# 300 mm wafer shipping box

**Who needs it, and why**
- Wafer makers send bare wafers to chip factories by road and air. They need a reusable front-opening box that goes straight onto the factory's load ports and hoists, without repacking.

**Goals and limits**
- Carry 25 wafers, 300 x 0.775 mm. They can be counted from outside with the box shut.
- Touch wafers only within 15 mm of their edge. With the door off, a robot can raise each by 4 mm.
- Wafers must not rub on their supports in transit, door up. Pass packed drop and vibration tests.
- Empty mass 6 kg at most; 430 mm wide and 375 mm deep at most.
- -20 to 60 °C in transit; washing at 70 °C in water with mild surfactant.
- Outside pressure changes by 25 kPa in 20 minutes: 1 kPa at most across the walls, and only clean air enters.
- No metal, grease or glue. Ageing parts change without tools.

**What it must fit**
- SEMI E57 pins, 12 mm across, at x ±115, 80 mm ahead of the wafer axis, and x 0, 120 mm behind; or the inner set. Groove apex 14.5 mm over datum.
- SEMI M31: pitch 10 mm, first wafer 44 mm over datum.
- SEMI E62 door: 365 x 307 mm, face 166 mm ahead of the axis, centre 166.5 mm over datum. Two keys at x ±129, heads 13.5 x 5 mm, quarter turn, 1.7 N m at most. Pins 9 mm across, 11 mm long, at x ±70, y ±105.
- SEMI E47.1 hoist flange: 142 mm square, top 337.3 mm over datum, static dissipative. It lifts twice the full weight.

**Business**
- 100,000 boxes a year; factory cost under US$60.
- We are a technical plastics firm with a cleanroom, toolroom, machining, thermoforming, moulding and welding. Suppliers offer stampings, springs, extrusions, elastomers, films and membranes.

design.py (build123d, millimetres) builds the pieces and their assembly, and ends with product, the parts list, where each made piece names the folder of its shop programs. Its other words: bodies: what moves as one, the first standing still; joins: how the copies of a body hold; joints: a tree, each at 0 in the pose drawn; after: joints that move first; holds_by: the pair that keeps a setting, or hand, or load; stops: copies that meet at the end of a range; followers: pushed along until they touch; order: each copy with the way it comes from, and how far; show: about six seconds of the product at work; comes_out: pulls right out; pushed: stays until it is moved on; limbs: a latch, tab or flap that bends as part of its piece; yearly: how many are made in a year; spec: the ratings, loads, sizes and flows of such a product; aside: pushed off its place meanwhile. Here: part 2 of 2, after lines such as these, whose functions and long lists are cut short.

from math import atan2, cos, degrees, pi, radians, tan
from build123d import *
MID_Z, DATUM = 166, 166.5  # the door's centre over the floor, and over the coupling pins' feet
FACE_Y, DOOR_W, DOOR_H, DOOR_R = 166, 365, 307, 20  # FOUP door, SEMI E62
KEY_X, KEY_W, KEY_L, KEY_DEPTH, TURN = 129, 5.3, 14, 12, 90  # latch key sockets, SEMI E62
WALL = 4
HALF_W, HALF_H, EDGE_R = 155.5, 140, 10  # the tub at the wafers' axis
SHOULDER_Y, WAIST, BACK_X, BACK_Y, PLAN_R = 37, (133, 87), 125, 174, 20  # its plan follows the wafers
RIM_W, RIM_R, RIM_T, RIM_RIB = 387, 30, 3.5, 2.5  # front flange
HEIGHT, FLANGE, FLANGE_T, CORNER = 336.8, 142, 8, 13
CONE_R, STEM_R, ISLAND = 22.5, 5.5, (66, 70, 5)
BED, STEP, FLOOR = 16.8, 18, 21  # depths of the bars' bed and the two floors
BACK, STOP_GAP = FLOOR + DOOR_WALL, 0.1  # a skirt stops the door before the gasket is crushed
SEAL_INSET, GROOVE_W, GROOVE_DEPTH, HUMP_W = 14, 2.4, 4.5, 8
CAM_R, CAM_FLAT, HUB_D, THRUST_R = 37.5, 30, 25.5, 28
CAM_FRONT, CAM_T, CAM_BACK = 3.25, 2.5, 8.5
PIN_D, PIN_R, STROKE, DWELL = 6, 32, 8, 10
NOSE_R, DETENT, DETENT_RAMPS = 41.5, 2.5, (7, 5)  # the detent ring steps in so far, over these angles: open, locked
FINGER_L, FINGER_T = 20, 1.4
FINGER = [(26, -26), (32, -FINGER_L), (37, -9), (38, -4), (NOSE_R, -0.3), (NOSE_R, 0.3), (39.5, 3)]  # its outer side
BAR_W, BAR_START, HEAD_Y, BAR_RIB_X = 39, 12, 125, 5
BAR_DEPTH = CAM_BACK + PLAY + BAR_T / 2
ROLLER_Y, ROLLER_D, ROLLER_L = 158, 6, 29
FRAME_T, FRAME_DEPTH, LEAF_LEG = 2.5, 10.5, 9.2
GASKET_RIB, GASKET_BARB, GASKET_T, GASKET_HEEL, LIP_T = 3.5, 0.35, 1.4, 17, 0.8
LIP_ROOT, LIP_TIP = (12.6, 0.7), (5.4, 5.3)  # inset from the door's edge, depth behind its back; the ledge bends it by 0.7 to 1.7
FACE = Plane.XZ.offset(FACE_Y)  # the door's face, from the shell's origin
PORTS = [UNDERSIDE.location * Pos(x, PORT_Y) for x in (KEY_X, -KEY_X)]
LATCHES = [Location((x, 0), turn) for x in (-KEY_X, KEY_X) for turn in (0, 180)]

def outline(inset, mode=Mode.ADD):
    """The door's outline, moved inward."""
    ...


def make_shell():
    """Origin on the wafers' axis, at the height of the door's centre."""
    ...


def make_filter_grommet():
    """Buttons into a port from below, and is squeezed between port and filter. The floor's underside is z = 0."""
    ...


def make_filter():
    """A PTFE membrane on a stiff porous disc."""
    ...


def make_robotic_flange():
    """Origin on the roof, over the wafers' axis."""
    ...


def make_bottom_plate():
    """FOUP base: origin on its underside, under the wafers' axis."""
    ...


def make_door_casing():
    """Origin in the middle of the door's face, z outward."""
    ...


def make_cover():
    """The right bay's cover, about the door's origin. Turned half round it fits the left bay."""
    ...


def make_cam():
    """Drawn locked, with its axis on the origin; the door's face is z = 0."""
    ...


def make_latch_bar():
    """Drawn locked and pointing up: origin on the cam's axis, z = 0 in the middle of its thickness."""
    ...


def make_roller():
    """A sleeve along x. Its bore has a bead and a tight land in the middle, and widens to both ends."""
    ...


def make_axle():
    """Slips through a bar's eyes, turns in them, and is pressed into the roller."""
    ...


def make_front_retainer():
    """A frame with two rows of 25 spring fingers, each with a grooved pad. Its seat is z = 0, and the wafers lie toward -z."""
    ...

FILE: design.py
def make_gasket():
    """An endless lip seal on a barbed rib, drawn as moulded. The door's back is z = 0."""
    rib, half, root, (tip, reach) = GROOVE_W / 2 - 0.1, LIP_T / 2, LIP_ROOT[0], LIP_TIP
    flank = [(rib, 0), (rib, 2 - GASKET_RIB), (rib + GASKET_BARB, 1.5 - GASKET_RIB), (rib - 0.2, -GASKET_RIB)]
    anchor = [(SEAL_INSET - w, z) for w, z in flank] + [(SEAL_INSET + w, z) for w, z in reversed(flank)]
    heel = [(GASKET_HEEL, 0), (GASKET_HEEL, GASKET_T)]
    lip = [(root + half, GASKET_T), (tip + half, reach + half), (tip - half, reach + half), (tip - half, reach - half), (root - half, 0)]
    with BuildSketch() as path:
        outline(0)
    with BuildPart() as p:
        with BuildSketch(Plane.XZ):
            Polygon(*[(DOOR_W / 2 - inset, -depth) for inset, depth in anchor + heel + lip])
        sweep(path=path.wire())
    return p.part


if __name__ == "__main__":
    centre = Pos(0, 0, MID_Z)
    door = centre * FACE.location
    grommet, disc, cover, cam = make_filter_grommet(), make_filter(), make_cover(), make_cam()
    bar, roller, axle = make_latch_bar(), make_roller(), make_axle()
    assembly = Compound(children=[
        centre * make_shell(),  # Shell-1
        *[centre * place * grommet for place in PORTS],  # Filter grommet
        *[centre * place * Pos(0, 0, -WALL / 2) * disc for place in PORTS],  # Filter
        Pos(0, 0, MID_Z + HALF_H) * make_robotic_flange(),  # Robotic flange-1
        Pos(0, 0, 0) * make_bottom_plate(),  # Bottom plate-1
        door * make_door_casing(),  # Door casing-1
        *[door * Rot(0, 0, turn) * cover for turn in (180, 0)],  # Cover
        *[door * Pos(x, 0) * cam for x in (-KEY_X, KEY_X)],  # Cam
        *[door * place * Pos(0, 0, -BAR_DEPTH) * bar for place in LATCHES],  # Latch bar
        *[door * place * Pos(0, ROLLER_Y, -BAR_DEPTH) * roller for place in LATCHES],  # Roller
        *[door * place * Pos(0, ROLLER_Y, -BAR_DEPTH) * axle for place in LATCHES],  # Axle
        door * Pos(0, 0, -FRAME_DEPTH) * make_front_retainer(),  # Front retainer-1
        door * Pos(0, 0, -BACK) * make_gasket(),  # Gasket-1
    ])

KEYS = {"left key": (1, -KEY_X), "right key": (2, KEY_X)}  # number of its cam and cover, x
BARS = [(2 * n - (way > 0), n, x, way) for n, x in KEYS.values() for way in (1, -1)]  # bar, cam, x, up or down
FINGER_BOX = (CAM_FLAT + 0.2, -FINGER_L, -CAM_BACK), (NOSE_R + 1, FINGER[-1][1] + 1, CAM_BACK)
UNLOCKED, LOCKED = dict.fromkeys(KEYS, TURN), dict.fromkeys(KEYS, 0)

product = {
    "name": "300 mm front opening wafer shipping box",
    "yearly": 100000,
    "pieces": {
        "Shell": {"folder": "shell", "material": "PC", "finish": "clear"},
        "Filter grommet": {"folder": "filter_grommet", "material": "TPE", "finish": "#e8e3df plastic"},
        "Filter": {"bought": "PTFE membrane vent filter disc 25 x 2, 0.2 um, on porous PE", "material": "HDPE", "finish": "white plastic", "grams": 0.6},
        "Robotic flange": {"folder": "robotic_flange", "material": "PC ESD", "finish": "black plastic"},
        "Bottom plate": {"folder": "bottom_plate", "material": "PC", "finish": "clear"},
        "Door casing": {"folder": "door_casing", "material": "PC", "finish": "clear"},
        "Cover": {"folder": "cover", "material": "PC", "finish": "clear"},
        "Cam": {"folder": "cam", "material": "PC", "finish": "#e2e2e4 plastic"},  # frosted and translucent
        "Latch bar": {"folder": "latch_bar", "material": "acetal (POM)", "finish": "#eadfd0 plastic"},
        "Roller": {"folder": "roller", "material": "acetal (POM)", "finish": "#f2f0ea plastic"},
        "Axle": {"folder": "axle", "material": "PEEK", "finish": "#d6c8b0 plastic"},
        "Front retainer": {"folder": "front_retainer", "material": "PC", "finish": "#f1e9e0 plastic"},
        "Gasket": {"folder": "gasket", "material": "TPE", "finish": "#e8e3df plastic"},  # about 80 Shore A
    },
    "bodies": {
        "shell": ["Shell-1"],
        "door": ["Door casing-1", "Cover-1", "Cover-2", "Front retainer-1", "Gasket-1"],  # springs and lip bend as it shuts
        **{f"cam {n}": [f"Cam-{n}"] for n in (1, 2)},
        **{f"bar {k}": [f"Latch bar-{k}"] for k, *_ in BARS},
        **{f"roller {k}": [f"Roller-{k}", f"Axle-{k}"] for k, *_ in BARS},
    },
    "joins": [
        *[[f"Filter grommet-{n}", other, "snap"] for n in (1, 2) for other in ("Shell-1", f"Filter-{n}")],
        *[[f"Cover-{n}", "Door casing-1", "snap"] for n in (1, 2)],
        ["Robotic flange-1", "Shell-1", "snap"],
        ["Bottom plate-1", "Shell-1", "snap"],
        ["Front retainer-1", "Door casing-1", "snap"],
        ["Gasket-1", "Door casing-1", "press"],  # by its barbs
        *[[f"Axle-{k}", f"Roller-{k}", "press"] for k, *_ in BARS],  # and kept by the bead in its waist
    ],
    "joints": [
        # The door is guided only in the rim; beyond it, the load port or a hand carries it
        {"name": "door", "type": "slide", "on": "shell", "moves": "door", "at": [0, -FACE_Y, MID_Z], "axis": [0, -1, 0],
         "range": [0, 150], "after": UNLOCKED, "comes_out": True},
        # Both fingers of a cam hold it, and only at the two ends of its turn
        *[{"name": key, "type": "hinge", "on": "door", "moves": f"cam {n}", "at": [x, BED - FACE_Y, MID_Z], "axis": [0, 1, 0],
           "range": [0, TURN], "holds_by": [f"finger {2 * n}", f"Cover-{n}"]} for key, (n, x) in KEYS.items()],
        *[{"name": f"bar {k}", "type": "slide", "on": "door", "moves": f"bar {k}", "at": [x, BAR_DEPTH - FACE_Y, MID_Z + way * HEAD_Y],
           "axis": [0, 0, -way], "range": [0, STROKE]} for k, _, x, way in BARS],
        *[{"name": f"roller {k}", "type": "hinge", "on": f"bar {k}", "moves": f"roller {k}",
           "at": [x, BAR_DEPTH - FACE_Y, MID_Z + way * ROLLER_Y], "axis": [1, 0, 0]} for k, _, x, way in BARS],
    ],
    "followers": [{"joint": f"bar {k}", "between": [f"Latch bar-{k}", f"Cam-{n}"], "pushed": True} for k, n, *_ in BARS]
    + [{"joint": f"finger {k}", "between": [f"finger {k}", f"Cover-{n}"], "toward": -1} for k, n, *_ in BARS],
    "stops": [
        # The door's skirt lands 0.1 further in; latched, the door stands 0.3 further out, on its rollers
        {"joint": "door", "at": 0, "between": ["Door casing-1", "Shell-1"]},
        *[{"joint": key, "at": end, "between": [f"Cam-{n}", "Door casing-1"]} for key, (n, _) in KEYS.items() for end in (0, TURN)],
    ],
    "limbs": [{"name": f"finger {k}", "of": f"Cam-{n}", "axis": [0, -1, 0], "range": [0, 8],
               "at": [x + way * (CAM_FLAT + 1), CAM_FRONT - FACE_Y, MID_Z - way * FINGER_L],
               "box": sorted([[way * v for v in corner] for corner in FINGER_BOX])} for k, n, x, way in BARS],
    "order": [
        {"put": ["Door casing-1"]},
        *[step for k, _, _, way in BARS for step in (
            {"group": f"latch {k}", "steps": [
                {"put": [f"Latch bar-{k}"]},
                {"put": [f"Roller-{k}"], "from": [0, -1, 0], "travel": 20},
                {"put": [f"Axle-{k}"], "from": [1, 0, 0], "travel": 45}]},
            {"put": [f"@latch {k}"], "path": [[0, 0, -way * (BAR_START - 0.5)], [0, -30, 0]]})],
        {"put": ["Cam-1", "Cam-2"], "from": [0, -1, 0], "travel": 30},
        {"put": ["Cover-1", "Cover-2"], "from": [0, -1, 0], "travel": 30},
        {"put": ["Gasket-1", "Front retainer-1"], "from": [0, 1, 0], "travel": 30},
        {"group": "box", "steps": [
            {"put": ["Shell-1"]},
            *[step for n in (1, 2) for step in (
                {"group": f"breather {n}", "steps": [{"put": [f"Filter grommet-{n}"]}, {"put": [f"Filter-{n}"], "from": [0, 0, -1], "travel": 10}]},
                {"put": [f"@breather {n}"], "from": [0, 0, -1], "travel": 40})],
            {"put": ["Bottom plate-1"], "path": [[0, 80, 0], [0, 0, -40]]},
            {"put": ["Robotic flange-1"], "path": [[0, 80, 0], [0, 0, 40]]},
        ]},
        # The finished door meets the shell unlocked, its bars drawn in by the cams; then the keys are turned
        {"put": ["@box"], "from": [0, 1, 0], "travel": 60,
         "aside": {f"{piece}-{k}": [0, 0, -way * STROKE] for piece in ("Latch bar", "Roller", "Axle") for k, _, _, way in BARS}},
    ],
    "show": [
        {"move": UNLOCKED, "seconds": 1.2},
        {"move": {"door": 150}, "seconds": 1.8},
        {"move": {"door": 0}, "seconds": 1.8},
        {"move": LOCKED, "seconds": 1.2},
    ],
    "spec": {
        "wafer": 300,
        "size": [RIM_W, FACE_Y + BACK_Y, HEIGHT],
        "grams": 5400,
        "range_c": [-20, 70],
        "work": [{"drive": key, "by": "motor", "out": f"bar {2 * n}", "travel": STROKE, "newtons": 40, "rated": 1700} for key, (n, _) in KEYS.items()],
        "loads": [{"on": "Robotic flange-1", "newtons": 170, "way": [0, 0, 1], "at": [0, -CONE_R, HEIGHT]},
                  {"on": "Door casing-1", "newtons": 120, "way": [0, -1, 0]}],  # gasket and 25 wafers
        "mates": [
            ["Bottom plate-1", "FOUP base", [0, 0, MID_Z - DATUM], [0, 0, -1]],
            ["Door casing-1", "FOUP door", [0, -FACE_Y, MID_Z], [0, -1, 0]],
            ["Shell-1", "wafer slots 300", [0, 0, MID_Z], [0, 0, 1]],
        ],
    },
}
